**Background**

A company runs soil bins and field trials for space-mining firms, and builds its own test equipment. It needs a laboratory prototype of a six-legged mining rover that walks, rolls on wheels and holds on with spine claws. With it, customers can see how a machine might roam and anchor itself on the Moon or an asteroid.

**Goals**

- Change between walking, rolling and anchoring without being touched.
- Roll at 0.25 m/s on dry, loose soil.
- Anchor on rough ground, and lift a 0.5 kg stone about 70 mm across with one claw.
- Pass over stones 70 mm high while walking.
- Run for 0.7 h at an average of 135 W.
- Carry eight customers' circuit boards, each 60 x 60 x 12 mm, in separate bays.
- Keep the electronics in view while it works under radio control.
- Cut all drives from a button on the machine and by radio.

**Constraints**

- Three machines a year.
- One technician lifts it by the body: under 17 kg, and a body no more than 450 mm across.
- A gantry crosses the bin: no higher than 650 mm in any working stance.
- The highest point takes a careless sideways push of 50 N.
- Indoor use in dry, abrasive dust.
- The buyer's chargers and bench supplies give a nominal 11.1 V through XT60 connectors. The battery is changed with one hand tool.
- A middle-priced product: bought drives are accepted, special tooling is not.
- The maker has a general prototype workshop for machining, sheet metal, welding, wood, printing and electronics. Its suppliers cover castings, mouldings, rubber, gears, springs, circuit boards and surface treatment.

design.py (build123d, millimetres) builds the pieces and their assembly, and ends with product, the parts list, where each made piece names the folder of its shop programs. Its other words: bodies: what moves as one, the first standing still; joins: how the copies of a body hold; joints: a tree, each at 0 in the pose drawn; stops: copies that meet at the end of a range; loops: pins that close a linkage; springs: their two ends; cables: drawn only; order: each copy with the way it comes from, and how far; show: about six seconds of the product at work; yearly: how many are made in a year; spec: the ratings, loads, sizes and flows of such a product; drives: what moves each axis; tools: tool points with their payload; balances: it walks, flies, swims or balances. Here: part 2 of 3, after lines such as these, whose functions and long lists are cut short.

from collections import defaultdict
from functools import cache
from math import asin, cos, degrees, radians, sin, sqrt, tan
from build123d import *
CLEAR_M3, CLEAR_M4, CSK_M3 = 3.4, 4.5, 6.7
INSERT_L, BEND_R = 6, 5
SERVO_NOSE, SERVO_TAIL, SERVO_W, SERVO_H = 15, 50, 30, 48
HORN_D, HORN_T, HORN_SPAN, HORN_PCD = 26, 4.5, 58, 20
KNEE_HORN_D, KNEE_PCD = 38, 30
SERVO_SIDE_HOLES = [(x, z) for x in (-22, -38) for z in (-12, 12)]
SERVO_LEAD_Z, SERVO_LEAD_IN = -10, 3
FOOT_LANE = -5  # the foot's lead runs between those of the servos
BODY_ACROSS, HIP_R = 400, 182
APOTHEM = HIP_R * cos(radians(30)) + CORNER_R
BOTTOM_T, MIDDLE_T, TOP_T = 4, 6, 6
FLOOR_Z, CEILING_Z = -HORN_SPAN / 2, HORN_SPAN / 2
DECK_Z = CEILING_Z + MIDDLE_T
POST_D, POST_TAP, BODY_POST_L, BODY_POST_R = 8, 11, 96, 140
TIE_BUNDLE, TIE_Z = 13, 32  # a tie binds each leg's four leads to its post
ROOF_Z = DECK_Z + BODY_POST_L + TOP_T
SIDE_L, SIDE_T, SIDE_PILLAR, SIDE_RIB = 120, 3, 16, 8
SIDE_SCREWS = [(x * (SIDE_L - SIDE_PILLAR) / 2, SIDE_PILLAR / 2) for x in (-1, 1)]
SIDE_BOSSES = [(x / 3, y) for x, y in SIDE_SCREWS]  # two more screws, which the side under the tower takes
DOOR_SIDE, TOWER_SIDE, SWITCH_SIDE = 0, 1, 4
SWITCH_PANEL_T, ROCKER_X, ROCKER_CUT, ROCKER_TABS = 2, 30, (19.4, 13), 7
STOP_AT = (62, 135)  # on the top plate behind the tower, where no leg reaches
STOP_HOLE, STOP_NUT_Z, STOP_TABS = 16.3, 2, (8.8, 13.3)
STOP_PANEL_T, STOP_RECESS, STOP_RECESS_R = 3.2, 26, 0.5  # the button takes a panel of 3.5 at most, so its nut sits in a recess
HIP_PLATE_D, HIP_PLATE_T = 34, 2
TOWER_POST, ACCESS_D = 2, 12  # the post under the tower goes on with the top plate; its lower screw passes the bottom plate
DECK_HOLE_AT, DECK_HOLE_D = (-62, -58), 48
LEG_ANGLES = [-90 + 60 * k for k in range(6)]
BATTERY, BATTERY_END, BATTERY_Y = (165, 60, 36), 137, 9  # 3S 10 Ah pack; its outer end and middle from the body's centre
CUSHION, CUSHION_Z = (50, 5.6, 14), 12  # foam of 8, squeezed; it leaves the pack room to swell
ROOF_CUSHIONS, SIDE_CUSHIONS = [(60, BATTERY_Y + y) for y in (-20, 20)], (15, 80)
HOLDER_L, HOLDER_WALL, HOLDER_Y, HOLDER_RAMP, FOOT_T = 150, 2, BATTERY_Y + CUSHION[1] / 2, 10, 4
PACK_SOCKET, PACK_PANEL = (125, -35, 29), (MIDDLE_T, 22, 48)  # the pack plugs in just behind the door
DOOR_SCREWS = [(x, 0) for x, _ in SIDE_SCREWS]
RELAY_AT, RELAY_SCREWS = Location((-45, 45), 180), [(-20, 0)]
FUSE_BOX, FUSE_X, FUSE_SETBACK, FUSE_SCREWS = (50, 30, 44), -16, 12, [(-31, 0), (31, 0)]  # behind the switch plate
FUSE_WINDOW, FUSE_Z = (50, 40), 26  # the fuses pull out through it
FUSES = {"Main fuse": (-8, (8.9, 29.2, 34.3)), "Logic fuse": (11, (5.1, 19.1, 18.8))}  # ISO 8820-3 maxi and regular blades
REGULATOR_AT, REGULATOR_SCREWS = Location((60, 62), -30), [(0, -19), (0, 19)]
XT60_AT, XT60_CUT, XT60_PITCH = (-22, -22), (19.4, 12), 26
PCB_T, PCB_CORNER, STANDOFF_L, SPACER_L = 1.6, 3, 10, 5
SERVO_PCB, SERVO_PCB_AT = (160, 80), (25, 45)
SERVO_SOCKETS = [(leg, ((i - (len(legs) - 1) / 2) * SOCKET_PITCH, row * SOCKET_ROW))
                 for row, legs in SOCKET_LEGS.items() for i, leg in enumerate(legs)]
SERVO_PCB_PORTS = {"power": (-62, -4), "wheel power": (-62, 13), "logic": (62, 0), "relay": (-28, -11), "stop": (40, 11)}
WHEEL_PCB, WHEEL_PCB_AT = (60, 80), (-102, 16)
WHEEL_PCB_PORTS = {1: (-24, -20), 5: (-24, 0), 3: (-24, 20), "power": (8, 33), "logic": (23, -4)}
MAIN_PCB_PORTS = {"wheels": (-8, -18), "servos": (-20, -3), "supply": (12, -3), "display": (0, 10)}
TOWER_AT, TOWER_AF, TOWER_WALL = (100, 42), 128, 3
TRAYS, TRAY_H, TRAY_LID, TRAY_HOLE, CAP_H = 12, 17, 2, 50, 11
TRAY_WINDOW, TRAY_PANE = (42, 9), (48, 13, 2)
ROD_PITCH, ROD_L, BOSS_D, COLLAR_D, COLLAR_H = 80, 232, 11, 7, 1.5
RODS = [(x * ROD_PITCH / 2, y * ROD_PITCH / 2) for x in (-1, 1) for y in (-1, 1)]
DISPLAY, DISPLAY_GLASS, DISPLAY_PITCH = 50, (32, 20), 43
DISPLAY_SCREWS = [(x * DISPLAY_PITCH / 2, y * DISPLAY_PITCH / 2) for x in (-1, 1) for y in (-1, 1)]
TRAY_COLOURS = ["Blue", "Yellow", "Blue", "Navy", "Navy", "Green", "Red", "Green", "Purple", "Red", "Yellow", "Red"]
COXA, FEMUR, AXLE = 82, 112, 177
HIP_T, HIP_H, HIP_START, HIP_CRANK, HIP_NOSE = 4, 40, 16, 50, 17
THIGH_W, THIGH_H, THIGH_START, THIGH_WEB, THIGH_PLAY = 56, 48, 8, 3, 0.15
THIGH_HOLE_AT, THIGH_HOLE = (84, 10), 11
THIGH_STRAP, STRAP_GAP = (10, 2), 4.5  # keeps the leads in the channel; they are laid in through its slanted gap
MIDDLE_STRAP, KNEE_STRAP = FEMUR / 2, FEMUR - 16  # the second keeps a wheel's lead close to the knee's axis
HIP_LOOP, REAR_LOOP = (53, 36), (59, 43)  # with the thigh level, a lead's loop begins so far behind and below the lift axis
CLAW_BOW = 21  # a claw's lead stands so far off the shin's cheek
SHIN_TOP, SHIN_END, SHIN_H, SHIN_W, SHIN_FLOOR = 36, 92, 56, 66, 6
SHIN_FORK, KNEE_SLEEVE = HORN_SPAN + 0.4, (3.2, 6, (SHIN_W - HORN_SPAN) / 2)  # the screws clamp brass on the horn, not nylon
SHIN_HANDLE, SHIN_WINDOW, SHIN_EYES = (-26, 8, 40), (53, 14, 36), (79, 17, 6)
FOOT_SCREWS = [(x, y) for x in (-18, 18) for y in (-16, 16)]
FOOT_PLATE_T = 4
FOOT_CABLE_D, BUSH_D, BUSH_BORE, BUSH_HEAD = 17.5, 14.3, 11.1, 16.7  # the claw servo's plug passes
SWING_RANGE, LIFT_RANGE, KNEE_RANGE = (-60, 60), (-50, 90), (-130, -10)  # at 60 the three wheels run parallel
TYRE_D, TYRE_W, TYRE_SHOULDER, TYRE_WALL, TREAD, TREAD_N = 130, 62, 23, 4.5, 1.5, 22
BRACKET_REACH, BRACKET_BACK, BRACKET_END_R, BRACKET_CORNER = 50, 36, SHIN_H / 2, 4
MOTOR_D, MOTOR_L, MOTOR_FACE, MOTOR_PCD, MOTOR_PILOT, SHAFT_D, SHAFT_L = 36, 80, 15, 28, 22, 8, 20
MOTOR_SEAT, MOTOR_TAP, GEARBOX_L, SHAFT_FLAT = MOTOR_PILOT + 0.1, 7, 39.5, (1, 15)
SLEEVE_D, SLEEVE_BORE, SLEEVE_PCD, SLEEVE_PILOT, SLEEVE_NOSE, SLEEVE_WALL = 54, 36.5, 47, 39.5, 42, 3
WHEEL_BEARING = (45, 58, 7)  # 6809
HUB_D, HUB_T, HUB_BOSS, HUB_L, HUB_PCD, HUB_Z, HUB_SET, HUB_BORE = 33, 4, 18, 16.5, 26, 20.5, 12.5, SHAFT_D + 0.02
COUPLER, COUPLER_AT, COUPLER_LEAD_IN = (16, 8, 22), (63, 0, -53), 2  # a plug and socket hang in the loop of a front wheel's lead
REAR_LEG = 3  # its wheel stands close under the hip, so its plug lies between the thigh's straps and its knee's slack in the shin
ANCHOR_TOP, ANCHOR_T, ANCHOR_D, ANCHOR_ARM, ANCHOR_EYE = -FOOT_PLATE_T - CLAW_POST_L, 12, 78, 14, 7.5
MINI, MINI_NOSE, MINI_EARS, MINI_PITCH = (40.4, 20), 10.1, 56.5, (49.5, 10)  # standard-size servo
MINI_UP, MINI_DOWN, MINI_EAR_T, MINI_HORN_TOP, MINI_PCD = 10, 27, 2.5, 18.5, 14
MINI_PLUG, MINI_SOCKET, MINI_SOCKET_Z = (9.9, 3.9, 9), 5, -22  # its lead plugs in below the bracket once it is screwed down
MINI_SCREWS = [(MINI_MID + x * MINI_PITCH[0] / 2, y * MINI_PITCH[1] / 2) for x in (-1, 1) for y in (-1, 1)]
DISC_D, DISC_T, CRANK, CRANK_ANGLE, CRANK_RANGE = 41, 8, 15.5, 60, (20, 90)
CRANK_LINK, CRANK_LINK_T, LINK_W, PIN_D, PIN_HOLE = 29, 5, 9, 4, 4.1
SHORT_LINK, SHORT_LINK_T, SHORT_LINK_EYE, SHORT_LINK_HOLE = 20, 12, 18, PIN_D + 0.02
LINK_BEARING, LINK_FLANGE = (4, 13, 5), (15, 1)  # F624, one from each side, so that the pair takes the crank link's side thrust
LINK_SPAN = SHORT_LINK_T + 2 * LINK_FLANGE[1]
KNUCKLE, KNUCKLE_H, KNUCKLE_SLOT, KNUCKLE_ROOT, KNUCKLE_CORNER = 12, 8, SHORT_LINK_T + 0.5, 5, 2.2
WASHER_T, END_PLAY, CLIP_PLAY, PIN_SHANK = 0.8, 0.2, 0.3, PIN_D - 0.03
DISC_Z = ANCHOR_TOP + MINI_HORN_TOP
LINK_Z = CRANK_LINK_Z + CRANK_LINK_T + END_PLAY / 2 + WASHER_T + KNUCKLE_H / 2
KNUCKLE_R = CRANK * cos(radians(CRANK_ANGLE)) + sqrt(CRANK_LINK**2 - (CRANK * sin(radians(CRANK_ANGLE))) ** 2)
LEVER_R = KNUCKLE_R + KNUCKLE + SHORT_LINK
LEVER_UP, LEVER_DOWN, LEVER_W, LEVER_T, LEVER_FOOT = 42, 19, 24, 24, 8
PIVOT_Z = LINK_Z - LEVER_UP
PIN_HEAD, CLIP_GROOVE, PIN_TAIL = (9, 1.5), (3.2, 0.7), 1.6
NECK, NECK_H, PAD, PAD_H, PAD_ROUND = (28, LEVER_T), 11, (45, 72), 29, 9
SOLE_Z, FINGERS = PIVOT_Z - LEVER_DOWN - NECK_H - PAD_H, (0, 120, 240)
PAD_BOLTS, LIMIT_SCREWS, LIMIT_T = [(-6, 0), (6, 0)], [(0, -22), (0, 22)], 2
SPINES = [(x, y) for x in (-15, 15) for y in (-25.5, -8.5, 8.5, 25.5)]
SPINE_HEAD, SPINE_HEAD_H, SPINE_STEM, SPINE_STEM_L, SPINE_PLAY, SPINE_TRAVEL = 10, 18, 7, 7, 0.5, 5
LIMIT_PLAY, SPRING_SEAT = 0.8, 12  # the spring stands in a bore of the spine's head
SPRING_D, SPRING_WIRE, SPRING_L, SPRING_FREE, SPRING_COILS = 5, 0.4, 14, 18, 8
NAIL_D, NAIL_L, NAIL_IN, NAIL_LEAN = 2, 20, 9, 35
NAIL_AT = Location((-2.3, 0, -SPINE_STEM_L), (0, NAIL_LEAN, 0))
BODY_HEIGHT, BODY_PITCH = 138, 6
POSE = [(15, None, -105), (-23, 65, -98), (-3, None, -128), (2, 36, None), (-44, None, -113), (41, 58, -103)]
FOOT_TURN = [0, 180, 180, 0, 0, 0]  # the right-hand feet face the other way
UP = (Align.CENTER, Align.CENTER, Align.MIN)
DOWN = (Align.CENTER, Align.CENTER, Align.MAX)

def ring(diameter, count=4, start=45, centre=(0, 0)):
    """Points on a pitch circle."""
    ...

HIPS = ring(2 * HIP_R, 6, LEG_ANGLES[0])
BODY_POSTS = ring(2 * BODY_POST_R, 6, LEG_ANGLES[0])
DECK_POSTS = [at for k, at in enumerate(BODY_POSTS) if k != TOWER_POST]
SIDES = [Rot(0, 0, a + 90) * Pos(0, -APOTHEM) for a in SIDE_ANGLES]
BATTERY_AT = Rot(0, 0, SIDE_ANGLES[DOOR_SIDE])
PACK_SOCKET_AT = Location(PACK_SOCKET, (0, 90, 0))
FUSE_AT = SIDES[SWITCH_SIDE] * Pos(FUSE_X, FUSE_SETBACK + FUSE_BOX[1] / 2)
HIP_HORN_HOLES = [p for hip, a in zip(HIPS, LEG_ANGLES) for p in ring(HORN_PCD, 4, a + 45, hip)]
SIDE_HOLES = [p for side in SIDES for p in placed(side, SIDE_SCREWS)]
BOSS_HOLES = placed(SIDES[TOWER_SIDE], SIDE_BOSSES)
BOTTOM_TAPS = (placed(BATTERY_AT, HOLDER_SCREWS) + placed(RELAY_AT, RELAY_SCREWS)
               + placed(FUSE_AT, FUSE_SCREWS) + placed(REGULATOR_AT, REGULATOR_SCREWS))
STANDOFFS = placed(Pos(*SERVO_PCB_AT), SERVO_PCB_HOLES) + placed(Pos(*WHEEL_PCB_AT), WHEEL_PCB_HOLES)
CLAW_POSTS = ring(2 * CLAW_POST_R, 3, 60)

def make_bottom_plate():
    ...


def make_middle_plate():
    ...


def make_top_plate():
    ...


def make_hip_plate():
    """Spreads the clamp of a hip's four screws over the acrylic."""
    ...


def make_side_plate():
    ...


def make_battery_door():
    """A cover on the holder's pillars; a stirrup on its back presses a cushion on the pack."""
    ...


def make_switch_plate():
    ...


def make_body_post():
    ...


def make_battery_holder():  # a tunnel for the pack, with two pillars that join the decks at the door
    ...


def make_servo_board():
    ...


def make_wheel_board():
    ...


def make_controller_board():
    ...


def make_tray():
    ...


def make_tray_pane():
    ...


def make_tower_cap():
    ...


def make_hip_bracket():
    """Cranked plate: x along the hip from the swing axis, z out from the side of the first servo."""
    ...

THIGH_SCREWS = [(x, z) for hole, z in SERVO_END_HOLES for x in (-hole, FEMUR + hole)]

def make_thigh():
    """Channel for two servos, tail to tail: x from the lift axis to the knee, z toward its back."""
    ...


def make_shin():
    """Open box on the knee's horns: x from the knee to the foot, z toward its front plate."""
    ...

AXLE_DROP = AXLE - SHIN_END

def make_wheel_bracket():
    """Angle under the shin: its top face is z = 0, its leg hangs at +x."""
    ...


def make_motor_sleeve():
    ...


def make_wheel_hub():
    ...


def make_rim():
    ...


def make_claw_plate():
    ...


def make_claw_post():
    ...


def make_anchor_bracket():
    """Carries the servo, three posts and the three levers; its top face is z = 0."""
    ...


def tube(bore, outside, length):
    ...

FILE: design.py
@cache
def make_outer_ring(bore, outside, width):
    with BuildPart() as outer:  # with its balls and seals
        Cylinder(outside / 2, width, align=UP)
        Hole((bore + 0.32 * (outside - bore)) / 2 + 0.05)
        with Locations((0, 0, 0), (0, 0, width)):
            Hole((outside - 0.3 * (outside - bore)) / 2, 0.3)
        with Locations((0, 0, width / 2)):
            Torus((bore + outside) / 4, 0.15 * (outside - bore))
    return outer.part


@cache
def make_flanged_ring():
    plain, flange = make_outer_ring(*LINK_BEARING), tube(LINK_BEARING[1], *LINK_FLANGE)
    with BuildPart() as outer:
        add([plain, flange])
    return outer.part


@cache
def make_battery():
    with BuildPart() as battery:
        Box(*BATTERY, align=(Align.MAX, Align.CENTER, Align.MIN))
        fillet(battery.edges().filter_by(Axis.X), 3)
    return battery.part


@cache
def make_battery_cushion():
    with BuildPart() as cushion:
        Box(*CUSHION, align=(Align.CENTER, Align.MIN, Align.CENTER))
    return cushion.part


def module(size, ears, screws):
    """A potted or moulded unit on a screwed-down base."""
    with BuildPart() as unit:
        with BuildSketch():
            RectangleRounded(*size[:2], 2)
        extrude(amount=size[2])
        with BuildSketch():
            with Locations(*screws):
                RectangleRounded(*ears, 2)
                Circle(CLEAR_M3 / 2, mode=Mode.SUBTRACT)
        extrude(amount=FOOT_T)
    return unit.part


RELAY_BLADES = {"30": (0, 22), "87": (0, 6), "86": (-9, 14), "85": (9, 14)}


@cache
def make_relay():
    block = module((26, 28, 28), (15, 14), RELAY_SCREWS)
    with BuildPart() as relay:
        add(block)
        for pole, (y, z) in RELAY_BLADES.items():
            with Locations((18, y, z)):
                Box(12, *((9.5, 1.2) if pole in ("30", "87") else (6.3, 0.8)))
    return relay.part


@cache
def make_fuse_holder():
    block = module(FUSE_BOX, (14, 12), FUSE_SCREWS)
    with BuildPart() as holder:
        add(block)
        for x, (thick, wide, long) in FUSES.values():
            with Locations((x, long / 2 - FUSE_SETBACK - FUSE_BOX[1] / 2, FUSE_Z)):
                Box(thick - 0.05, long, wide - 0.05, mode=Mode.SUBTRACT)
    return holder.part


@cache
def make_fuse(name):
    with BuildPart() as fuse:
        Box(*FUSES[name][1], align=DOWN)
        ends = fuse.edges().group_by(Axis.Z)
        chamfer(ends[0] + ends[-1], 0.8)
    return fuse.part


@cache
def make_regulator():
    return module((46, 28, 15), (12, 12), REGULATOR_SCREWS)


@cache
def make_battery_socket():
    with BuildPart() as socket:
        with BuildSketch():
            RectangleRounded(34, 16, 4)
            with Locations(*ring(XT60_PITCH, 2, 0)):
                Circle(3.2 / 2, mode=Mode.SUBTRACT)
        extrude(amount=3)
        Box(XT60_CUT[0] - 0.8, XT60_CUT[1] - 0.8, 9, align=DOWN)
        with Locations((0, 0, 3)):
            Box(15.6, 8.2, 8, align=DOWN, mode=Mode.SUBTRACT)
    return socket.part


@cache
def make_battery_plug():
    with BuildPart() as plug:
        Box(15.65, 8.25, 24, align=UP)
        with Locations((0, 0, 9)):
            Box(18, 10.5, 15, align=UP)  # with its sheath
        fillet(plug.edges().group_by(Axis.Z)[-1], 1.5)
    return plug.part


@cache
def make_stop_body():
    with BuildPart() as body:
        Cylinder(10, 5, align=UP)
        Cylinder(8, 9.5, align=DOWN)
        with Locations((0, 0, 5)):
            Hole(6.7, 4.8)
    return body.part


@cache
def make_stop_head():
    with BuildPart() as head:
        with Locations((0, 0, 27)):
            Cylinder(15, 14, align=DOWN)
            fillet(head.edges().group_by(Axis.Z)[-1], 7)
            Cylinder(6.6, 22.8, align=DOWN)
    return head.part


@cache
def make_stop_nut():
    with BuildPart() as nut, Locations((0, 0, -STOP_NUT_Z)):
        Cylinder(10, 4, align=DOWN)
        with PolarLocations(10, 12):
            Cylinder(1, 4, align=DOWN, mode=Mode.SUBTRACT)
        Hole(16 / 2)
    return nut.part


@cache
def make_stop_contacts():
    with BuildPart() as contacts:
        with Locations((0, 0, -9.5)):
            Box(20, 20, 6, align=DOWN)
        fillet(contacts.edges().filter_by(Axis.Z), 2)
        with Locations((0, 0, -15.5)), GridLocations(8.8, 0, 2, 1):
            Box(8.5, 17.8, 12.5, align=DOWN)
        with Locations((0, 0, -28)), GridLocations(*STOP_TABS, 2, 2):
            Box(2.8, 0.5, 6, align=DOWN)
    return contacts.part


@cache
def make_main_switch():
    with BuildPart() as switch:
        Box(21, 15, 2, align=UP)
        Box(19, 12.7, 11, align=DOWN)
        with BuildSketch(Plane.XZ):
            Polygon((-8.3, 2), (8.3, 2), (8.3, 5), (0, 3), (-8.3, 3), align=None)
            for s in (-1, 1):  # snap wedges
                Polygon(*[(s * 9, -SWITCH_PANEL_T), (s * 9, -8), (s * 10.1, -SWITCH_PANEL_T)][::s], align=None)
        extrude(amount=5, both=True)
        with Locations((0, 0, -11)), GridLocations(ROCKER_TABS, 0, 2, 1):
            Box(0.8, 4.8, 6, align=DOWN)
    return switch.part


@cache
def make_display():
    with BuildPart() as display:
        with BuildSketch():
            RectangleRounded(DISPLAY, DISPLAY, 1.5)
            with Locations(*DISPLAY_SCREWS):
                Circle(2.4 / 2, mode=Mode.SUBTRACT)
        extrude(amount=PCB_T)
        Box(12.4, 5.8, 7, align=DOWN)  # socket
    return display.part


@cache
def make_display_glass():
    with BuildPart() as glass:
        Box(*DISPLAY_GLASS, 1.8, align=UP)
    return glass.part


# ---------------------------------------------------------------- fasteners
def screw(d, length, head, key, depth):
    """A screw from its head's profile, with a hexagon socket."""
    top = head[-1][1]
    with BuildPart() as part:
        with BuildSketch(Plane.XZ):
            Polygon((0, -length), (0.39 * d, -length), (d / 2, 0.12 * d - length), *head, (0, top), align=None)
        revolve(axis=Axis.Z)
        with BuildSketch(Plane.XY.offset(top)):
            RegularPolygon(key / 2, 6, major_radius=False)
        extrude(amount=-depth, mode=Mode.SUBTRACT)
    return part.part


@cache
def make_button_screw(d, length):  # ISO 7380
    head = [(d / 2, 0), (0.95 * d, 0), (0.95 * d, 0.1 * d), (0.74 * d, 0.37 * d), (0.42 * d, 0.55 * d)]
    return screw(d, length, head, {3: 2, 4: 2.5}[d], 0.35 * d)


@cache
def make_countersunk_screw(length):  # ISO 10642 M3
    return screw(3, length, [(1.5, -1.86), (3.36, 0)], 2, 1.3)


@cache
def make_cap_screw(length):  # ISO 4762 M3
    return screw(3, length, [(1.5, 0), (2.75, 0), (2.75, 2.7), (2.5, 3)], 2.5, 1.6)


@cache
def make_set_screw(length):  # ISO 4026 M4
    return screw(4, length, [(2, 0)], 2, 1.9)


@cache
def make_shoulder_screw():  # 4 x 6, M3
    return screw(3, 7, [(1.5, 0), (2, 0), (2, 6), (3.5, 6), (3.5, 8.7), (3.2, 9)], 2, 1.5)


@cache
def make_tapping_screw(d, length):
    with BuildPart() as part:
        with BuildSketch(Plane.XZ):
            Polygon((0, -length), (0.1 * d, -length), (d / 2, 0.8 * d - length), (d / 2, 0), (0.95 * d, 0),
                    (0.95 * d, 0.48 * d), (0.63 * d, 0.83 * d), (0, 0.83 * d), align=None)
        revolve(axis=Axis.Z)
        with BuildSketch(Plane.XY.offset(0.83 * d)):
            Rectangle(d, 0.22 * d)
            Rectangle(0.22 * d, d)
        extrude(amount=-0.45 * d, mode=Mode.SUBTRACT)
    return part.part


@cache
def make_lock_nut(d):  # ISO 10511
    flats = {3: 5.5, 4: 7}[d]
    with BuildPart() as nut:
        with BuildSketch():
            RegularPolygon(flats / 2, 6, major_radius=False)
        extrude(amount=0.8 * d)
        Cylinder(0.47 * flats, d + 1, align=UP)
        Hole(d / 2)
    return nut.part


@cache
def make_standoff():
    with BuildPart() as standoff:
        Cylinder(3.25, STANDOFF_L, align=UP)
        chamfer(standoff.edges().filter_by(GeomType.CIRCLE), 0.44)
        with BuildSketch():
            RegularPolygon(5.5 / 2, 6, major_radius=False, rotation=30)
        extrude(amount=STANDOFF_L, mode=Mode.INTERSECT)
        Hole(3 / 2)
    return standoff.part


@cache
def make_spacer():
    return tube(4.3, 8, SPACER_L)


@cache
def make_cable_bush():
    r, bore, head, under = BUSH_D / 2 - 0.05, BUSH_BORE / 2, BUSH_HEAD / 2, -FOOT_PLATE_T - 0.1
    with BuildPart() as bush:
        with BuildSketch(Plane.XZ):
            Polygon((bore, 1.5), (bore, under - 2), (r - 0.2, under - 2), (r + 0.4, under), (r, under), (r, 0), (head, 0), (head, 1.5), align=None)
        revolve(axis=Axis.Z)
        with Locations((0, 0, -0.5)), PolarLocations(0, 2, angular_range=180):
            Box(2 * BUSH_D, 1.2, 2 * FOOT_PLATE_T, align=DOWN, mode=Mode.SUBTRACT)  # four barbed fingers
    return bush.part


@cache
def make_cable_tie():
    with BuildPart() as tie:
        Cylinder(TIE_BUNDLE / 2 + 1, 2.5)
        with Locations((-TIE_BUNDLE / 2, 0)):
            Box(5, 3.6, 4.7, align=(Align.MAX, Align.CENTER, Align.CENTER))
        Hole(TIE_BUNDLE / 2)
    return tie.part


@cache
def make_knee_sleeve():
    return tube(*KNEE_SLEEVE)


@cache
def make_washer():  # ISO 7089 M4
    return tube(4.3, 9, WASHER_T)


@cache
def make_insert(d):
    with BuildPart() as insert:
        Cylinder((d + 1) / 2, INSERT_L, align=DOWN)
        Hole(d / 2)
    return insert.part


@cache
def make_tower_rod():
    with BuildPart() as rod:
        Cylinder(4 / 2, ROD_L, align=DOWN)
    return rod.part


@cache
def make_e_clip():  # DIN 6799 3.2
    with BuildPart() as clip:
        with BuildSketch():
            Circle(3.5)
            Circle(CLIP_GROOVE[0] / 2, mode=Mode.SUBTRACT)
            Polygon((0, -1.2), (3.5, -1.6), (3.5, 1.6), (0, 1.2), align=None, mode=Mode.SUBTRACT)
        extrude(amount=0.6)
    return clip.part


@cache
def make_nail():
    with BuildPart() as nail:
        with BuildSketch(Plane.XZ):
            tip = NAIL_IN - NAIL_L
            Polygon((0, tip), (0.1, tip), (NAIL_D / 2, tip + 4), (NAIL_D / 2, NAIL_IN), (0, NAIL_IN), align=None)
        revolve(axis=Axis.Z)
    return nail.part


# ---------------------------------------------------------------- where each copy goes, what it moves with, and when it is fitted
PLACES, BODIES = defaultdict(list), defaultdict(list, frame=[])
JOINS, JOINTS, LOOPS, STOPS, SPRINGS, DRIVES, TOOLS = [], [], [], [], [], [], []
X, Y, Z = Vector(1, 0, 0), Vector(0, 1, 0), Vector(0, 0, 1)
BODY = Pos(0, 0, BODY_HEIGHT) * Rot(BODY_PITCH, 0, 0)


def point(frame, x=0, y=0, z=0):
    return [round(v, 4) for v in (frame * Pos(x, y, z)).position]


def way(frame, direction):
    return [round(v, 7) for v in (frame * Pos(direction)).position - frame.position]


def facing(frame, at, direction):
    """A place in a frame, with its z along a direction."""
    return frame * Plane(origin=at, z_dir=direction).location


class Group:
    """What is built up on the bench as one, step by step."""

    def __init__(self, name, body="frame"):
        self.name, self.body, self.steps = name, body, []

    def new(self, piece, place, body=None):
        PLACES[piece].append(place)
        BODIES[body or self.body].append(f"{piece}-{len(PLACES[piece])}")
        return BODIES[body or self.body][-1]

    def step(self, copies, frame, direction, travel):
        self.steps.append({"put": copies, "from": way(frame, direction), "travel": travel} if self.steps else {"put": copies})

    def fit(self, piece, place, direction=Z, travel=30, body=None):
        """One copy, which comes from a direction of its own frame."""
        copy = self.new(piece, place, body)
        self.step([copy], place, direction, travel)
        return copy

    def several(self, piece, frame, points, z=0, direction=Z, travel=30, body=None):
        """Copies at plan points of a frame, all from one side, which they face."""
        copies = [self.new(piece, facing(frame, (x, y, z), direction), body) for x, y in points]
        self.step(copies, frame, direction, travel)
        return copies

    def take(self, group, frame=BODY, direction=Z, travel=100):
        self.steps.append({"group": group.name, "steps": group.steps})
        first = all("group" in step for step in self.steps)
        self.steps.append({"put": [f"@{group.name}"]} | ({} if first else {"from": way(frame, direction), "travel": travel}))


def hinge(name, on, moves, frame, axis, span=None, drawn=0):
    JOINTS.append({"name": name, "type": "hinge", "on": on, "moves": moves, "at": point(frame), "axis": way(frame, axis)})
    if span:
        JOINTS[-1]["range"] = [round(end - drawn, 1) for end in span]


def build_pad(name, frame, lever):
    """A pad with its eight sprung spines; frame is its underside."""
    group = Group(f"pad {name}", lever)
    pad = group.fit("Pad", frame)
    seats = [frame * Pos(*p) for p in SPINES]
    springs = [group.new("Spine spring", seat * Pos(0, 0, SPRING_SEAT)) for seat in seats]
    group.step(springs, frame, -Z, 25)
    bodies = [f"spine {name}{i}" for i in range(1, len(seats) + 1)]
    spines = [group.new("Spine", seat, body) for seat, body in zip(seats, bodies)]
    group.step(spines, frame, -Z, 15)
    plate = group.fit("Limiting plate", frame * Pos(0, 0, -LIMIT_T), -Z, 20)
    group.several("Tapping screw 2.9x9.5", frame, LIMIT_SCREWS, -LIMIT_T, -Z)
    nails = [group.new("Nail", seat * NAIL_AT, body) for seat, body in zip(seats, bodies)]
    group.step(nails, frame * NAIL_AT, -Z, 12)
    for seat, body, spring, spine, nail in zip(seats, bodies, springs, spines, nails):
        JOINS.append([nail, spine, "glue"])
        JOINTS.append({"name": body, "type": "slide", "on": lever, "moves": body, "at": point(seat), "axis": way(seat, Z),
                       "range": [0, SPINE_TRAVEL]})
        STOPS.extend([{"joint": body, "at": 0, "between": [spine, plate]}, {"joint": body, "at": SPINE_TRAVEL, "between": [spine, pad]}])
        SPRINGS.append({"copy": spring, "from": [body, point(seat, 0, 0, SPRING_SEAT)],
                        "to": [lever, point(seat, 0, 0, SPRING_SEAT + SPRING_L)]})
    return group


def pin_fork(group, body, frame):
    """A pin pushed through both cheeks of a fork, and the clip that keeps it."""
    pin = group.fit("Lever pin", facing(frame, (0, LEVER_T / 2, 0), Y), body=body)
    clip = group.fit("E-clip", frame * Plane((0, -LEVER_T / 2 - CLIP_PLAY - 0.05, 0), -X, -Y).location, -X, 10, body)
    JOINS.append([clip, pin, "snap"])


def build_finger(claw, name, frame, shin, disc):
    """The six-bar linkage from the disc to one pad; frame has x along the finger."""
    crank_body, knuckle_body, link_body, lever_body = (f"{part} {name}" for part in ("crank link", "knuckle", "short link", "lever"))
    crank_pin = frame * Rot(0, 0, CRANK_ANGLE) * Pos(CRANK, 0, DISC_Z + DISC_T)
    knuckle, pivot = frame * Pos(KNUCKLE_R, 0, LINK_Z), frame * Pos(LEVER_R, 0, PIVOT_Z)
    fork, top = knuckle * Pos(KNUCKLE, 0), pivot * Pos(0, 0, LEVER_UP)
    slant = -degrees(asin(CRANK * sin(radians(CRANK_ANGLE)) / CRANK_LINK))

    chain = Group(f"links {name}", link_body)
    link = chain.fit("Short link", fork * Pos(0, SHORT_LINK_T / 2) * Rot(90, 0, 0))
    for side in (-1, 1):
        bearing = facing(top, (0, side * LINK_SPAN / 2, 0), -side * Y)
        rings = [chain.new("Link bearing outer ring", bearing), chain.new("Link bearing inner ring", bearing, lever_body)]
        chain.step(rings, bearing, -Z, 10)
        JOINS.append([rings[0], link, "press"])
    chain.fit("Knuckle", knuckle, -X, 20, knuckle_body)
    pin_fork(chain, knuckle_body, fork)
    under = facing(knuckle, (0, 0, -KNUCKLE_H / 2), -Z)
    chain.fit("Washer M4", under, travel=10, body=knuckle_body)
    chain.fit("Crank link", crank_pin * Pos(0, 0, WASHER_T) * Rot(0, 0, slant - CRANK_ANGLE), -Z, 10, crank_body)
    chain.fit("Shoulder screw", under, body=knuckle_body)

    arm = Group(f"lever {name}", lever_body)
    lever = arm.fit("Lever", pivot)
    JOINS.extend([insert, lever, "press"] for insert in arm.several("Insert M3", pivot, PAD_BOLTS, -LEVER_DOWN, -Z))
    arm.take(chain, frame, Z, 30)
    pin_fork(arm, lever_body, top)

    claw.fit("Washer M4", crank_pin, body=disc)
    claw.take(arm, frame, X + Z * 0.02, 60)
    pin_fork(claw, lever_body, pivot)
    claw.fit("Shoulder screw", crank_pin, body=disc)
    sole = frame * Pos(LEVER_R, 0, SOLE_Z)
    claw.take(build_pad(name, sole, lever_body), frame, -Z, 20)
    claw.several("Cap screw M3x16", sole, PAD_BOLTS, PAD_H + 1, -Z, 60, lever_body)

    hinge(crank_body, disc, crank_body, crank_pin * Pos(0, 0, WASHER_T + CRANK_LINK_T / 2), Z)
    hinge(knuckle_body, crank_body, knuckle_body, under * Pos(0, 0, WASHER_T + CRANK_LINK_T / 2), -Z)
    hinge(lever_body, shin, lever_body, pivot, Y)
    hinge(link_body, lever_body, link_body, top, Y)
    LOOPS.extend({"between": [knuckle_body, link_body], "at": point(fork, y=side * SHORT_LINK_T / 2), "axis": way(fork, Y)}
                 for side in (-1, 1))  # the pin bears at both ends of the link's long eye


def build_claw(n, foot, shin):
    claw, disc = Group(f"claw {n}", shin), f"disc {n}"
    seat = foot * Pos(0, 0, ANCHOR_TOP)
    bracket = claw.fit("Anchor bracket", seat)
    turned = Rot(0, 0, CRANK_ANGLE)
    servo = [claw.new("Claw servo case", seat), claw.new("Claw servo output", seat * turned, disc)]
    claw.step(servo, foot, Z, 40)
    claw.several("Tapping screw 3.5x13", seat, MINI_SCREWS, MINI_EAR_T)
    plug = claw.fit("Claw servo plug", seat * Plane((MINI_NOSE - MINI_SOCKET, 0, MINI_SOCKET_Z), Y, X).location, travel=15)
    JOINS.append([plug, servo[0], "press"])
    claw.fit("Drive disc", foot * Pos(0, 0, DISC_Z) * turned, body=disc)
    claw.several("Countersunk screw M3x12", foot * turned, ring(MINI_PCD), DISC_Z + DISC_T, body=disc)
    hinge(f"grip {n}", shin, disc, seat * Pos(0, 0, MINI_UP), -Z, [-end for end in CRANK_RANGE[::-1]], -CRANK_ANGLE)
    for turn, letter in zip(FINGERS, "abc"):
        build_finger(claw, f"{n}{letter}", foot * Rot(0, 0, turn), shin, disc)
    claw.several("Claw post", seat, CLAW_POSTS)
    claw.several("Button screw M4x20", seat, CLAW_POSTS, -ANCHOR_T, -Z)
    DRIVES.append({"joint": f"grip {n}", "by": servo, "rated": 1.3, "peak": 3.9, "speed": 300, "brake": False})
    TOOLS.append({"on": bracket, "at": point(foot, 0, 0, SOLE_Z), "payload_kg": 0.5})
    return claw


def build_wheel(n, foot, shin):
    unit, wheel = Group(f"wheel unit {n}", shin), f"wheel {n}"
    axle = foot * Pos(0, 0, -AXLE_DROP) * Rot(0, -90, 0)
    sleeve = unit.fit("Motor sleeve", axle)
    face, seat = axle * Pos(0, 0, MOTOR_FACE), axle * Pos(0, 0, -WHEEL_BEARING[2] / 2)
    motor = [unit.new("Gearmotor", face), unit.new("Gearmotor shaft", face, wheel)]
    unit.step(motor, axle, -Z, 90)
    unit.several("Button screw M3x8", face, ring(MOTOR_PCD), SLEEVE_WALL)
    rings = [unit.new("Wheel bearing inner ring", seat), unit.new("Wheel bearing outer ring", seat, wheel)]
    unit.step(rings, axle, Z, 45)
    shod = Group(f"tyred rim {n}", wheel)
    rim = shod.fit("Rim", axle)
    shod.fit("Wheel hub", axle * Pos(0, 0, HUB_Z), -Z, 70)
    shod.several("Button screw M3x8", axle, ring(HUB_PCD), HUB_Z + 2 * HUB_T)
    tyre = [shod.new("Tyre", axle), shod.new("Tyre foam", axle)]
    shod.step(tyre, axle, Z, 70)
    unit.take(shod, axle, Z, 90)  # the bearing alone stops the wheel; the hub is then locked where it has come to lie
    unit.fit("Set screw M4x5", facing(axle, (SHAFT_D / 2 - SHAFT_FLAT[0] + 5, 0, HUB_Z + HUB_SET), X), body=wheel)
    JOINS.extend([[rings[0], sleeve, "press"], [rings[1], rim, "press"], [tyre[0], rim, "glue"]])
    hinge(wheel, shin, wheel, axle, Z)
    DRIVES.append({"joint": wheel, "by": motor, "rated": 1.5, "peak": 4.5, "speed": 258, "brake": False})
    return unit, axle


def frames(k, swing, lift, knee, body=BODY):
    """Frames of the hip, thigh, shin and foot of a leg."""
    hip = body * Rot(0, 0, LEG_ANGLES[k]) * Pos(HIP_R, 0) * Rot(0, 0, swing)
    thigh = hip * Pos(COXA, 0) * Rot(0, -lift, 0)
    shin = thigh * Pos(FEMUR, 0) * Rot(0, -knee, 0)
    return hip, thigh, shin, shin * Plane((SHIN_END, 0, 0), -Y, -X).location * Rot(0, 0, FOOT_TURN[k])


def foot_height(k, foot):
    """How high the tyre, or the lowest nail or corner of a pad, stands above the floor."""
    if k % 2:
        camber = abs(way(foot, X)[2])
        crown = (TYRE_D / 2 - TYRE_SHOULDER) * sqrt(1 - camber**2) + (TYRE_W / 2 - TYRE_SHOULDER) * camber + TYRE_SHOULDER
        return point(foot, 0, 0, -AXLE_DROP)[2] - crown
    soles = [foot * Rot(0, 0, turn) * Pos(LEVER_R, 0, SOLE_Z) for turn in FINGERS]
    tips = [point(sole * Pos(*p) * NAIL_AT, z=NAIL_IN - NAIL_L)[2] - 0.1 for sole in soles for p in SPINES]
    rim = [p for x in (-1, 1) for y in (-1, 1) for p in ring(6, 24, 0, (x * (PAD[0] / 2 - 3), y * (PAD[1] / 2 - 3)))]
    return min(tips + [point(sole, *p, -LIMIT_T)[2] for sole in soles for p in rim])


@cache
def settle(k, given, height=BODY_HEIGHT, pitch=BODY_PITCH):
    """A leg's angles; the open one, lift or knee, is found by halving."""
    low, high = (20, LIFT_RANGE[1]) if given[1] is None else (KNEE_RANGE[0], -60)
    for _ in range(20):
        angles = [(low + high) / 2 if angle is None else angle for angle in given]
        above = foot_height(k, frames(k, *angles, Pos(0, 0, height) * Rot(pitch, 0, 0))[3]) > 0
        low, high = (low, (low + high) / 2) if above else ((low + high) / 2, high)
    return angles


def pose(k):
    return settle(k, POSE[k])


def leg_frames(k):
    return frames(k, *pose(k))


def coupler_place(k):
    """Where the plug of a wheel's lead lies, with z along the lead and y toward its latch."""
    hip, thigh = leg_frames(k)[:2]
    if k == REAR_LEG:
        return thigh * Plane(((MIDDLE_STRAP + KNEE_STRAP) / 2, FOOT_LANE, -(SERVO_W + THIGH_H) / 4), -Y, X).location
    return hip * Plane(COUPLER_AT, Y, X - Z).location

def build_leg(k):
    n, (swing, lift, knee) = k + 1, pose(k)
    hip, thigh, shin, foot = leg_frames(k)
    hip_body, thigh_body, shin_body = f"hip {n}", f"thigh {n}", f"shin {n}"
    leg, across = Group(f"leg {n}", thigh_body), Rot(-90, 0, 0)
    leg.fit("Thigh", thigh)
    lift_servo = [leg.new("Leg servo case", thigh * Rot(0, 0, 180) * across),
                  leg.new("Leg servo output", hip * Pos(COXA, 0) * across, hip_body)]
    leg.step(lift_servo, thigh, -X, 60)
    knee_servo = [leg.new("Leg servo case", thigh * Pos(FEMUR, 0) * across), leg.new("Knee servo output", shin * across, shin_body)]
    leg.step(knee_servo, thigh, X, 60)
    sides = [Plane((0, 0, 0), X, s * Y).location for s in (1, -1)]
    for side in sides:
        leg.several("Countersunk screw M3x10", thigh * side, THIGH_SCREWS, THIGH_W / 2)
    swing_servo = [leg.new("Leg servo case", hip * Rot(0, 0, 180), hip_body), leg.new("Leg servo output", hip * Rot(0, 0, -swing), "frame")]
    for side in sides:
        leg.fit("Hip bracket", hip * side * Pos(0, 0, SERVO_W / 2), body=hip_body)
        leg.several("Button screw M3x8", hip * side, ring(HORN_PCD, centre=(COXA, 0)), HORN_SPAN / 2 + HIP_T, body=hip_body)
        if side is sides[0]:
            leg.step(swing_servo, hip, -Y, 40)
        leg.several("Button screw M3x10", hip * side, [(-x, z) for x, z in SERVO_SIDE_HOLES], SERVO_W / 2 + HIP_T, body=hip_body)

    lower = Group(f"lower leg {n}", shin_body)
    box = lower.fit("Shin", shin)
    for side in sides:
        JOINS.extend([sleeve, box, "press"] for sleeve in lower.several("Knee sleeve", shin * side, ring(KNEE_PCD), HORN_SPAN / 2))
    if k % 2:
        lower.fit("Wheel bracket", foot, -Z)
    else:
        plate = lower.fit("Claw plate", foot * Pos(0, 0, -FOOT_PLATE_T), -Z)
        JOINS.append([lower.fit("Cable bush", foot, travel=140), plate, "snap"])
    lower.several("Button screw M4x16", foot, FOOT_SCREWS, SHIN_FLOOR)
    lower.several("Lock nut M4", foot, FOOT_SCREWS, -FOOT_PLATE_T, -Z, 100)
    if k % 2:
        unit, axle = build_wheel(n, foot, shin_body)
        lower.take(unit, axle, Z, 120)
        lower.several("Button screw M3x10", axle, ring(SLEEVE_PCD), -BRACKET_REACH, -Z)
    else:
        lower.take(build_claw(n, foot, shin_body), foot, -Z, 30)
        lower.several("Button screw M4x12", foot, CLAW_POSTS, travel=140)
    leg.take(lower, shin, Z, 70)
    for side in sides:
        leg.several("Button screw M3x8", shin * side, ring(KNEE_PCD), SHIN_W / 2, body=shin_body)

    for name, on, moves, frame, axis, span, drawn, servo in (
            (f"swing {n}", "frame", hip_body, hip, Z, SWING_RANGE, swing, swing_servo),
            (f"lift {n}", hip_body, thigh_body, thigh, -Y, LIFT_RANGE, lift, lift_servo),
            (f"knee {n}", thigh_body, shin_body, shin, -Y, KNEE_RANGE, knee, knee_servo)):
        hinge(name, on, moves, frame, axis, span, drawn)
        DRIVES.append({"joint": name, "by": servo, "rated": 8.4, "peak": 15, "speed": 160, "brake": False})
    return leg


FLOOR, DECK, ROOF = (BODY * Pos(0, 0, z) for z in (FLOOR_Z, DECK_Z, ROOF_Z))
DOOR, PANEL = (FLOOR * SIDES[j] * Pos(0, 0, HORN_SPAN / 2) * Rot(90, 0, 0) for j in (DOOR_SIDE, SWITCH_SIDE))
BAY, STOP_BUTTON = FLOOR * BATTERY_AT, ROOF * Pos(*STOP_AT)
BAY_SOCKET, DECK_SOCKET = BAY * PACK_SOCKET_AT, DECK * Pos(*XT60_AT)
SERVO_BOARD = DECK * Pos(*SERVO_PCB_AT, STANDOFF_L)
WHEEL_BOARD = DECK * Pos(*WHEEL_PCB_AT, STANDOFF_L)
MAIN_BOARD = ROOF * Pos(*TOWER_AT, SPACER_L)
CAP = MAIN_BOARD * Pos(0, 0, PCB_T + TRAYS * TRAY_H)


def build_side(j):
    side, frame = Group(f"side {j + 1}"), FLOOR * SIDES[j]
    plate = side.fit("Switch plate" if j == SWITCH_SIDE else "Side plate", frame)
    pillar_inserts(side, plate, j)
    if j == SWITCH_SIDE:
        JOINS.append([side.fit("Main switch", PANEL * Pos(ROCKER_X, 0)), plate, "snap"])
    return side


def pillar_inserts(group, host, j):
    above = SIDE_SCREWS + (SIDE_BOSSES if j == TOWER_SIDE else [])
    for points, z, direction in ((SIDE_SCREWS, 0, -Z), (above, HORN_SPAN, Z)):
        JOINS.extend([insert, host, "press"] for insert in group.several("Insert M4", FLOOR * SIDES[j], points, z, direction))


def bolt_socket(group, frame):
    socket = group.fit("Battery socket", frame)
    group.several("Button screw M3x14", frame, ring(XT60_PITCH, 2, 0), -MIDDLE_T, -Z)
    group.several("Lock nut M3", frame, ring(XT60_PITCH, 2, 0), 3)
    return socket


def build_bay():
    bay = Group("battery bay")
    holder = bay.fit("Battery holder", BAY)
    pillar_inserts(bay, holder, DOOR_SIDE)
    JOINS.extend([insert, holder, "press"] for insert in bay.several("Insert M3", DOOR, DOOR_SCREWS, -SIDE_T))
    cushions = [Pos(*at, BATTERY[2]) * Rot(90, 0, 0) for at in ROOF_CUSHIONS]
    cushions += [Pos(x, BATTERY_Y + BATTERY[1] / 2, BATTERY[2] / 2) for x in SIDE_CUSHIONS]
    JOINS.extend([bay.fit("Battery cushion", BAY * Pos(0, 0, HOLDER_WALL) * place, X, HOLDER_L), holder, "glue"] for place in cushions)
    return bay, bolt_socket(bay, BAY_SOCKET)


def build_door():
    door, frame = Group("door"), FLOOR * SIDES[DOOR_SIDE]
    cover = door.fit("Battery door", frame)
    JOINS.append([door.fit("Battery cushion", frame * Pos(BATTERY_Y, APOTHEM - BATTERY_END - CUSHION[1], CUSHION_Z), Y), cover, "glue"])
    return door


def build_deck():
    deck = Group("middle deck")
    deck.fit("Middle plate", DECK * Pos(0, 0, -MIDDLE_T))
    posts = deck.several("Body post", DECK, DECK_POSTS)
    deck.several("Button screw M4x16", DECK, DECK_POSTS, -MIDDLE_T, -Z)
    deck.several("Standoff", DECK, STANDOFFS)
    deck.several("Button screw M3x10", DECK, STANDOFFS, -MIDDLE_T, -Z)
    deck.fit("Servo board", SERVO_BOARD, travel=100)
    deck.fit("Wheel board", WHEEL_BOARD, travel=100)
    deck.several("Button screw M3x6", DECK, STANDOFFS, STANDOFF_L + PCB_T)
    return deck, bolt_socket(deck, DECK_SOCKET), posts


def build_tray(i, colour):
    """A tray with its four panes, glued against the inside of its walls."""
    tray, frame = Group(f"tray {i + 1}"), MAIN_BOARD * Pos(0, 0, PCB_T + i * TRAY_H)
    shell = tray.fit(f"{colour} tray", frame)
    seat = Plane((TOWER_AF / 2 - TOWER_WALL - TRAY_PANE[2], 0, (TRAY_H - TRAY_LID) / 2), Y, X).location
    JOINS.extend([tray.fit("Tray pane", frame * Rot(0, 0, turn) * seat, -Y), shell, "glue"] for turn in (0, 90, 180, 270))
    return tray


def build_roof():
    """The tower is stacked upside down on its cap; the top plate with the tower's post and the nuts follow, and all goes on and comes off as one."""
    roof = Group("roof")
    cap = roof.fit("Tower cap", CAP)
    JOINS.extend([insert, cap, "press"] for insert in roof.several("Insert M4", CAP, RODS, COLLAR_H + 0.2, -Z))
    roof.step([roof.new("Display", CAP * Pos(0, 0, CAP_H - PCB_T)), roof.new("Display glass", CAP * Pos(0, 0, CAP_H))], CAP, Z, 20)
    roof.several("Tapping screw 2.2x6.5", CAP, DISPLAY_SCREWS, CAP_H)
    roof.step([roof.new("Tower rod", CAP * Pos(x, y, COLLAR_H + INSERT_L)) for x, y in RODS], CAP, -Z, ROD_L)
    for i, colour in reversed(list(enumerate(TRAY_COLOURS))):
        roof.take(build_tray(i, colour), MAIN_BOARD, -Z, ROD_L)
    roof.fit("Controller board", MAIN_BOARD, -Z)
    roof.several("Spacer", MAIN_BOARD, RODS, 0, -Z)
    top = Group("top deck")
    top.fit("Top plate", ROOF * Pos(0, 0, -TOP_T))
    tower_post = top.fit("Body post", DECK * Pos(*BODY_POSTS[TOWER_POST]), -Z)
    top.fit("Button screw M4x12", ROOF * Pos(*BODY_POSTS[TOWER_POST]))
    roof.take(top, ROOF, -Z, 30)
    under = ROOF * Pos(*TOWER_AT, -TOP_T)
    roof.several("Washer M4", under, RODS, 0, -Z, 15)
    roof.several("Lock nut M4", under, RODS, -WASHER_T, -Z, 15)
    button = [roof.new("Stop button body", STOP_BUTTON), roof.new("Stop button head", STOP_BUTTON, "stop button")]
    roof.step(button, STOP_BUTTON, Z, 20)
    roof.fit("Stop button nut", STOP_BUTTON * Pos(0, 0, STOP_NUT_Z - STOP_PANEL_T), -Z, 15)
    roof.fit("Stop button contacts", STOP_BUTTON, -Z, 15)
    JOINTS.append({"name": "stop", "type": "slide", "on": "frame", "moves": "stop button", "at": point(STOP_BUTTON),
                   "axis": way(STOP_BUTTON, -Z), "range": [0, 4], "holds_by": button})
    return roof, tower_post


def build_rover():
    rover = Group("rover")
    rover.fit("Bottom plate", FLOOR * Pos(0, 0, -BOTTOM_T))
    bay, bay_socket = build_bay()
    rover.take(bay)
    rover.fit("Relay", FLOOR * RELAY_AT)
    rover.fit("Regulator", FLOOR * REGULATOR_AT)
    fuse_holder = rover.fit("Fuse holder", FLOOR * FUSE_AT)
    rover.several("Button screw M3x8", FLOOR, BOTTOM_TAPS, FOOT_T, travel=50)
    for j in range(6):
        if j != DOOR_SIDE:
            rover.take(build_side(j), FLOOR * SIDES[j], -Y, 70)
    rover.several("Button screw M4x10", FLOOR, SIDE_HOLES, -BOTTOM_T, -Z)
    for k in range(6):
        rover.take(build_leg(k), travel=70)
    rover.several("Button screw M3x8", FLOOR, HIP_HORN_HOLES, -BOTTOM_T, -Z)
    deck, deck_socket, posts = build_deck()
    rover.take(deck, travel=160)
    rover.several("Button screw M4x12", DECK, SIDE_HOLES + BOSS_HOLES)
    rover.step([rover.new("Hip plate", DECK * Location(hip, a)) for hip, a in zip(HIPS, LEG_ANGLES)], DECK, Z, 30)
    rover.several("Button screw M3x12", DECK, HIP_HORN_HOLES, HIP_PLATE_T)
    JOINS.append([rover.fit("Battery plug", DECK_SOCKET * Pos(0, 0, -5)), deck_socket, "press"])
    right, rear, left = (rover.new("Wheel coupler", coupler_place(k), f"thigh {k + 1}" if k == REAR_LEG else f"hip {k + 1}") for k in (1, 3, 5))
    rover.step([right, left], BODY, -Z, 15)
    rover.steps.append({"put": [rear], "path": [way(coupler_place(REAR_LEG), move) for move in (Y * 16, -Z * 130)]})  # along the thigh
    roof, tower_post = build_roof()
    rover.take(roof, travel=160)
    rover.several("Button screw M4x12", ROOF, DECK_POSTS)
    rover.several("Button screw M4x16", DECK, [BODY_POSTS[TOWER_POST]], -MIDDLE_T, -Z, 90)
    posts = [*posts[:TOWER_POST], tower_post, *posts[TOWER_POST:]]
    ties = [rover.new("Cable tie", DECK * Rot(0, 0, a) * Pos(BODY_POST_R + (TIE_BUNDLE - POST_D) / 2, 0, TIE_Z)) for a in LEG_ANGLES]
    rover.steps.append({"put": ties, "in_place": "tied"})
    JOINS.extend([tie, post, "tie"] for tie, post in zip(ties, posts))
    for name, (x, _) in FUSES.items():
        JOINS.append([rover.fit(name, PANEL * Pos(FUSE_X + x, FUSE_Z - HORN_SPAN / 2), travel=40), fuse_holder, "press"])
    rover.fit("Battery", BAY * Pos(BATTERY_END, BATTERY_Y, HOLDER_WALL), X, BATTERY[0] + 45)  # last, as when it is changed
    JOINS.append([rover.fit("Battery plug", BAY_SOCKET * Pos(0, 0, -5), travel=60), bay_socket, "press"])
    rover.take(build_door(), DOOR, Z, 45)
    rover.several("Button screw M3x8", DOOR, DOOR_SCREWS)
    return rover.steps


ORDER = build_rover()

# ---------------------------------------------------------------- cables
CABLES = []
SERVO_LEAD, MOTOR_CABLE, POWER_WIRE, SMALL_WIRE = 3, 4, 5, 1.6  # three cores of 0.5 mm2, six of 0.25, one of 6, one of 0.5
PALE, DARK, RED = "white plastic", "black plastic", "#b5562a plastic"
PLUG_TOP, XT60_TOP, XT60_POLES, XH_PITCH = PCB_T + 9, PCB_T + 15, 7.2, 2.5
STRAP_Z = -(SERVO_W + THIGH_H) / 4 + THIGH_STRAP[1] / 2  # midway between the servos and the thigh's straps


def run(body, frame, *stations):
    """Stations of a cable on one body, each x, y, z and its heading, in a frame."""
    return [[body, point(frame, *at), way(frame, heading.normalized())] for *at, heading in stations]


def cable(d, finish, *runs):
    CABLES.append({"d": d, "finish": finish, "through": sum(runs, [])})


def down_the_hip(k, board, socket, lane, rise):
    """From a socket in an arch to the leg's post, down through its tie, over the swing axis and down behind the first servo."""
    post = DECK * Rot(0, 0, LEG_ANGLES[k]) * Pos(BODY_POST_R, 0, TIE_Z)
    side, behind = 1 if lane > 0 else -1, abs(lane) < POST_D
    tied = ring(POST_D + MOTOR_CABLE, 1, side * 22)[0] if behind else ring(POST_D + SERVO_LEAD, 1, side * 66)[0]
    start = (post.inverse() * board * Pos(*socket)).position
    beside = Vector(-2, side * 8, 26) if behind else Vector(-6, side * 8, 17)
    span = Vector(beside.X - start.X, beside.Y - start.Y)
    crest = start + span * 0.4
    arch = [(crest.X, crest.Y, rise - TIE_Z, span)] if span.length > 45 else []
    hip, level = leg_frames(k)[0], DECK_Z + (10 if behind else 6)  # the four leads cross the axis as a bundle, two over two
    return (run("frame", board, (*socket, PLUG_TOP, Z))
            + run("frame", post, *arch, (*beside, X + span.normalized() * 0.5 - Z * 0.8), (*tied, 0, -Z))
            + run(f"hip {k + 1}", hip * Rot(0, 0, -pose(k)[0] / 2), (0, side * MOTOR_CABLE / 2, level, X + Z * 0.25))
            + run(f"hip {k + 1}", hip, (34, lane, level, X - Z * 0.2), (SERVO_TAIL + 3.5, lane, 16, -Z)))


def into_the_thigh(k, lane):
    """The end of the hip's loop, up into the channel and to the middle strap; it lies flatter where a claw folds up beside it."""
    mouth = (35, lane, -25, X + Z * 1.4) if k % 2 else (38, lane, -21, X + Z * 0.6)
    return run(f"thigh {k + 1}", leg_frames(k)[1], mouth, (SERVO_TAIL - 2.5, lane, STRAP_Z, X))


def under_the_hip(k, lane, loop=HIP_LOOP):
    """The loop that lets the thigh lift through its whole range; it swings forward by half of the lift."""
    hip, (behind, below) = leg_frames(k)[0], loop
    swung = hip * Pos(COXA, 0) * Rot(0, -pose(k)[1] / 2, 0)
    return (run(f"hip {k + 1}", hip, (SERVO_TAIL + 3.5, lane, -22, -Z)) + run(f"hip {k + 1}", swung, (-behind, lane, -below, -Z))
            + into_the_thigh(k, lane))


def wire_leg(k):
    n, (hip, thigh, shin, foot) = k + 1, leg_frames(k)
    sockets = [at for leg, at in SERVO_SOCKETS if leg == k]
    gap, lane = FEMUR / 2, -SERVO_LEAD_Z
    swing = down_the_hip(k, SERVO_BOARD, sockets[0], 3.5, 64)[:-1]
    cable(SERVO_LEAD, PALE, swing, run(f"hip {n}", hip, (SERVO_TAIL + 4.5, 3.5, 16, -Z), (SERVO_TAIL + 4.5, 1, SERVO_LEAD_Z + 9, -Z),
                                       (SERVO_TAIL - SERVO_LEAD_IN, 0, SERVO_LEAD_Z, -X - Z * 0.2)))
    for socket, y, rise, last in ((sockets[1], lane, 54, [(gap + 1, lane, -9.2, Z), (SERVO_TAIL - SERVO_LEAD_IN, lane, 0, -X)]),
                                  (sockets[2], -lane, 59, [(gap + 0.5, -lane, -9.2, Z), (FEMUR - SERVO_TAIL + SERVO_LEAD_IN, -lane, 0, X)])):
        way_in = down_the_hip(k, SERVO_BOARD, socket, y, rise)
        cable(SERVO_LEAD, PALE, way_in, under_the_hip(k, y), run(f"thigh {n}", thigh, *last))
    side, cheek = 1 if FOOT_TURN[k] else -1, (SHIN_FORK + SHIN_W) / 4  # the side of the shin where the foot's x points
    if k % 2:
        tail, end = side * (MOTOR_L - MOTOR_FACE - 7), COUPLER[2] / 2 - COUPLER_LEAD_IN
        feed = down_the_hip(k, WHEEL_BOARD, WHEEL_PCB_PORTS[k], FOOT_LANE, 70)
        if k == REAR_LEG:
            feed += under_the_hip(k, FOOT_LANE, REAR_LOOP) + run(f"thigh {n}", coupler_place(k), (0, 0, -end, Z))
            lead = run(f"thigh {n}", coupler_place(k), (0, 0, end, Z))
            knee_loop = (80, -side * 14, -20, Y * side - Z)
        else:
            feed += run(f"hip {n}", hip, (SERVO_TAIL + 3.5, FOOT_LANE, -16, -Z)) + run(f"hip {n}", coupler_place(k), (0, 0, -end, Z))
            lead = run(f"hip {n}", coupler_place(k), (0, 0, end, Z)) + into_the_thigh(k, FOOT_LANE)
            knee_loop = (91, side * 6, -46, Y * side - X * 0.3)
        cable(MOTOR_CABLE, DARK, feed)
        cable(MOTOR_CABLE, DARK, lead,
              run(f"thigh {n}", thigh, (KNEE_STRAP, -side * FOOT_LANE, STRAP_Z, X), (FEMUR + 4, -side * 11, -22, X * 0.3 - Y * side - Z * 0.6)),
              run(f"shin {n}", shin, knee_loop, (SHIN_WINDOW[0], side * cheek, -10, Y * side + Z * 0.9), (SHIN_END + 10, tail, 0, X),
                  (AXLE - MOTOR_D / 2 + 0.2, tail, 0, X)))
    else:
        (hole_x, hole_y), back = THIGH_HOLE_AT, -STRAP_Z
        outside, low = Rot(0, 0, -30), ANCHOR_TOP + MINI_SOCKET_Z
        cable(SERVO_LEAD, DARK, down_the_hip(k, SERVO_BOARD, sockets[3], FOOT_LANE, 69), under_the_hip(k, FOOT_LANE),
              run(f"thigh {n}", thigh, (gap + 0.5, -2, -8, Z + Y * 0.3), (gap, 2, 7, Z + Y * 0.3), (gap + 11, 7, back, X + Y * 0.25), (hole_x - 7, hole_y - 1, back, X),
                  (hole_x + 2.5, hole_y, back + 9, Z), (hole_x - 8, 27, 44, Y - X * 0.5)),
              run(f"shin {n}", shin, (23, cheek + CLAW_BOW, 20, X - Y * 0.2),  # the knee's slack bows over the cheek, past the axis
                  (SHIN_WINDOW[0], cheek, 0, -Y), (SHIN_END - 8, 0, 0, X)),
              run(f"shin {n}", foot * outside, (0, 0, -FOOT_PLATE_T - 2, -Z), (30, 0, -20, X), (94, 0, -55, -Z), (45, 0, low, -X)),
              run(f"shin {n}", foot, (MINI_NOSE - MINI_SOCKET + MINI_PLUG[2], 0, low, -X)))


def wire_power():
    hole, deck, over = FLOOR * Pos(*DECK_HOLE_AT), DECK_Z - FLOOR_Z, HORN_SPAN - 7  # over: between the pack's holder and the middle plate
    fuse, relay, regulator = (FLOOR * place for place in (FUSE_AT * Pos(0, FUSE_BOX[1] / 2), RELAY_AT, REGULATOR_AT))
    inlet, coil, loop = (SERVO_BOARD * Pos(*SERVO_PCB_PORTS[name]) for name in ("power", "relay", "stop"))
    main, logic = (x for x, _ in FUSES.values())
    blade = {pole: (24, y, z) for pole, (y, z) in RELAY_BLADES.items()}

    def wire(d, finish, *legs):
        cable(d, finish, *[run("frame", frame, *stations) for frame, *stations in legs])

    for finish, s in ((RED, 1), (DARK, -1)):  # the pack to its plug behind the door, and from there up through the deck
        pole = s * XT60_POLES / 2
        wire(POWER_WIRE, finish, (BAY, (BATTERY_END, 0, PACK_SOCKET[2] + pole, X), (BATTERY_END + 24, PACK_SOCKET[1] / 2, PACK_SOCKET[2] + pole, -Y)),
             (BAY_SOCKET, (-pole, 0, 19, -Z)))
        wire(POWER_WIRE, finish, (BAY_SOCKET, (-pole, 0, -9, -Z)), (FLOOR, (-18, -72 - s * 5, 28 + pole, Y * 0.6 - X)),
             (hole, (12 + s * 3, -s * 6, deck - 4, Z)), (DECK_SOCKET, (-14 + s * 4, -18 - s * 3, 44, X + Y), (pole, 0, 19, -Z)))
    plus, minus = ((s * XT60_POLES / 2, 0, -9) for s in (1, -1))
    wire(POWER_WIRE, RED, (DECK_SOCKET, (*plus, -Z - Y * 0.2)), (FLOOR, (-42, -30, 26, -X), (-90, 0, 34, Y - X)), (fuse, (main, 0, FUSE_Z + 10, -Y)))
    wire(POWER_WIRE, RED, (fuse, (main, 0, FUSE_Z - 10, Y)), (relay, (*blade["30"], -X)))
    wire(POWER_WIRE, RED, (relay, (*blade["87"], X)), (FLOOR, (-88, 24, 7, -Y), (-82, -25, 12, -Y)), (hole, (-12, 4, deck - 6, Z)),
         (inlet, (-18, -45, 42, Y + X * 0.4), (XT60_POLES / 2, 0, XT60_TOP, -Z)))
    wire(POWER_WIRE, DARK, (DECK_SOCKET, (*minus, -Z)), (FLOOR, (-46, -30, 36, -X - Y * 0.5)), (hole, (-4, 13, deck - 2, Z)),
         (inlet, (-20, -38, 35, Y + X * 0.4), (-XT60_POLES / 2, 0, XT60_TOP, -Z)))

    live, switched = ((ROCKER_X + s * ROCKER_TABS / 2, 0, -17) for s in (-1, 1))
    wire(SMALL_WIRE, RED, (fuse, (main, 0, FUSE_Z + 10, Y), ((main + logic) / 2, (logic - main) / 2, FUSE_Z + 10, X),
                           (logic, 0, FUSE_Z + 10, -Y)))  # a link feeds the logic fuse from the main fuse's input
    wire(SMALL_WIRE, RED, (fuse, (logic, 0, FUSE_Z - 10, Y), (logic + 16, 13, 22, X)), (PANEL, (*live, Z)))
    wire(SMALL_WIRE, RED, (PANEL, (*switched, -Z)), (FLOOR, (-100, -14, 46, X + Y), (0, 84, 30, X + Y * 0.3 - Z * 0.4)), (regulator, (-23, 6, 9, X)))
    wire(SMALL_WIRE, DARK, (regulator, (-23, -6, 9, -X)), (FLOOR, (12, 66, 36, Z - Y), (-4, 34, over, -Y - X * 0.4), (-22, -8, over - 1, -Y - X * 0.3)),
         (DECK_SOCKET, (-XT60_POLES / 2, 3, -9, Z)))
    for pin, start in enumerate(([(PANEL, (*switched, -Z)), (FLOOR, (-104, -60, 32, X - Y * 0.4))],
                                 [(relay, (*blade["86"], X)), (FLOOR, (-102, 22, 8, -Y), (-92, -42, 16, X * 0.3 + Z * 0.4 - Y))],
                                 [(relay, (*blade["85"], X)), (FLOOR, (-95, 14, 14, -Y), (-91, -36, 22, X * 0.2 + Z * 0.4 - Y))]), -1):
        wire(SMALL_WIRE, DARK if pin > 0 else RED, *start, (hole, (-18, -7 + 2 * pin, deck, Z)),
             (DECK, (-52 + 2 * pin, -18, 66, X + Y)), (coil, (pin * XH_PITCH, 0, PLUG_TOP, -Z)))
    for s in (-1, 1):
        wire(SMALL_WIRE, RED, (loop, (s * XH_PITCH / 2, 0, PLUG_TOP, Z), (s * XH_PITCH / 2 - 14, 36, 44, Y)),
             (STOP_BUTTON, (STOP_TABS[0] / 2, -s * STOP_TABS[1] / 2, -34, Z)))

    port = {name: MAIN_BOARD * Pos(*at) for name, at in MAIN_PCB_PORTS.items()}
    below = (0, 0, PCB_T - PLUG_TOP, Z)
    wire(2.5, PALE, (regulator, (23, 0, 9, X)), (FLOOR, (88, 20, 30, Z - Y), (52, -10, over, -X - Y * 0.6), (-14, -54, over, -X - Y * 0.6)),
         (hole, (6, -15, deck, Z)), (DECK, (20, -46, 56, X + Y * 0.4)), (port["supply"], below))
    wire(2.5, PALE, (SERVO_BOARD, (*SERVO_PCB_PORTS["logic"], PLUG_TOP, Z)), (port["servos"], below))
    wire(1.2, PALE, (WHEEL_BOARD, (*WHEEL_PCB_PORTS["logic"], PLUG_TOP, Z)), (DECK, (0, 16, 76, X), (60, 22, 66, X)), (port["wheels"], below))
    wire(MOTOR_CABLE, RED, (SERVO_BOARD, (*SERVO_PCB_PORTS["wheel power"], PLUG_TOP, Z)), (DECK, (-66, 56, 44, -X)),
         (WHEEL_BOARD, (*WHEEL_PCB_PORTS["power"], PLUG_TOP, -Z)))
    wire(2.5, PALE, (port["display"], (0, 0, PLUG_TOP, Z), (0, 0, PCB_T + (TRAYS - 2) * TRAY_H, Z)),  # straight up beside the boards
         (CAP, (0, 0, CAP_H - PCB_T - 7, Z)))


for leg_number in range(6):
    wire_leg(leg_number)
wire_power()


def copies(piece, shape):
    return [place * shape for place in PLACES[piece]]


if __name__ == "__main__":
    assembly = Compound(children=[
        *copies("Bottom plate", make_bottom_plate()),  # Bottom plate
        *copies("Middle plate", make_middle_plate()),  # Middle plate
        *copies("Top plate", make_top_plate()),  # Top plate
        *copies("Hip plate", make_hip_plate()),  # Hip plate
        *copies("Side plate", make_side_plate()),  # Side plate
        *copies("Battery door", make_battery_door()),  # Battery door
        *copies("Switch plate", make_switch_plate()),  # Switch plate
        *copies("Body post", make_body_post()),  # Body post
        *copies("Battery holder", make_battery_holder()),  # Battery holder
        *copies("Servo board", make_servo_board()),  # Servo board
        *copies("Wheel board", make_wheel_board()),  # Wheel board
        *copies("Controller board", make_controller_board()),  # Controller board
        *copies("Blue tray", make_tray()),  # Blue tray
        *copies("Yellow tray", make_tray()),  # Yellow tray
        *copies("Navy tray", make_tray()),  # Navy tray
        *copies("Green tray", make_tray()),  # Green tray
        *copies("Red tray", make_tray()),  # Red tray
        *copies("Purple tray", make_tray()),  # Purple tray
        *copies("Tray pane", make_tray_pane()),  # Tray pane
        *copies("Tower cap", make_tower_cap()),  # Tower cap
        *copies("Hip bracket", make_hip_bracket()),  # Hip bracket
        *copies("Thigh", make_thigh()),  # Thigh
        *copies("Shin", make_shin()),  # Shin
        *copies("Wheel bracket", make_wheel_bracket()),  # Wheel bracket
        *copies("Motor sleeve", make_motor_sleeve()),  # Motor sleeve
        *copies("Wheel hub", make_wheel_hub()),  # Wheel hub
        *copies("Rim", make_rim()),  # Rim
        *copies("Claw plate", make_claw_plate()),  # Claw plate
        *copies("Claw post", make_claw_post()),  # Claw post
        *copies("Anchor bracket", make_anchor_bracket()),  # Anchor bracket
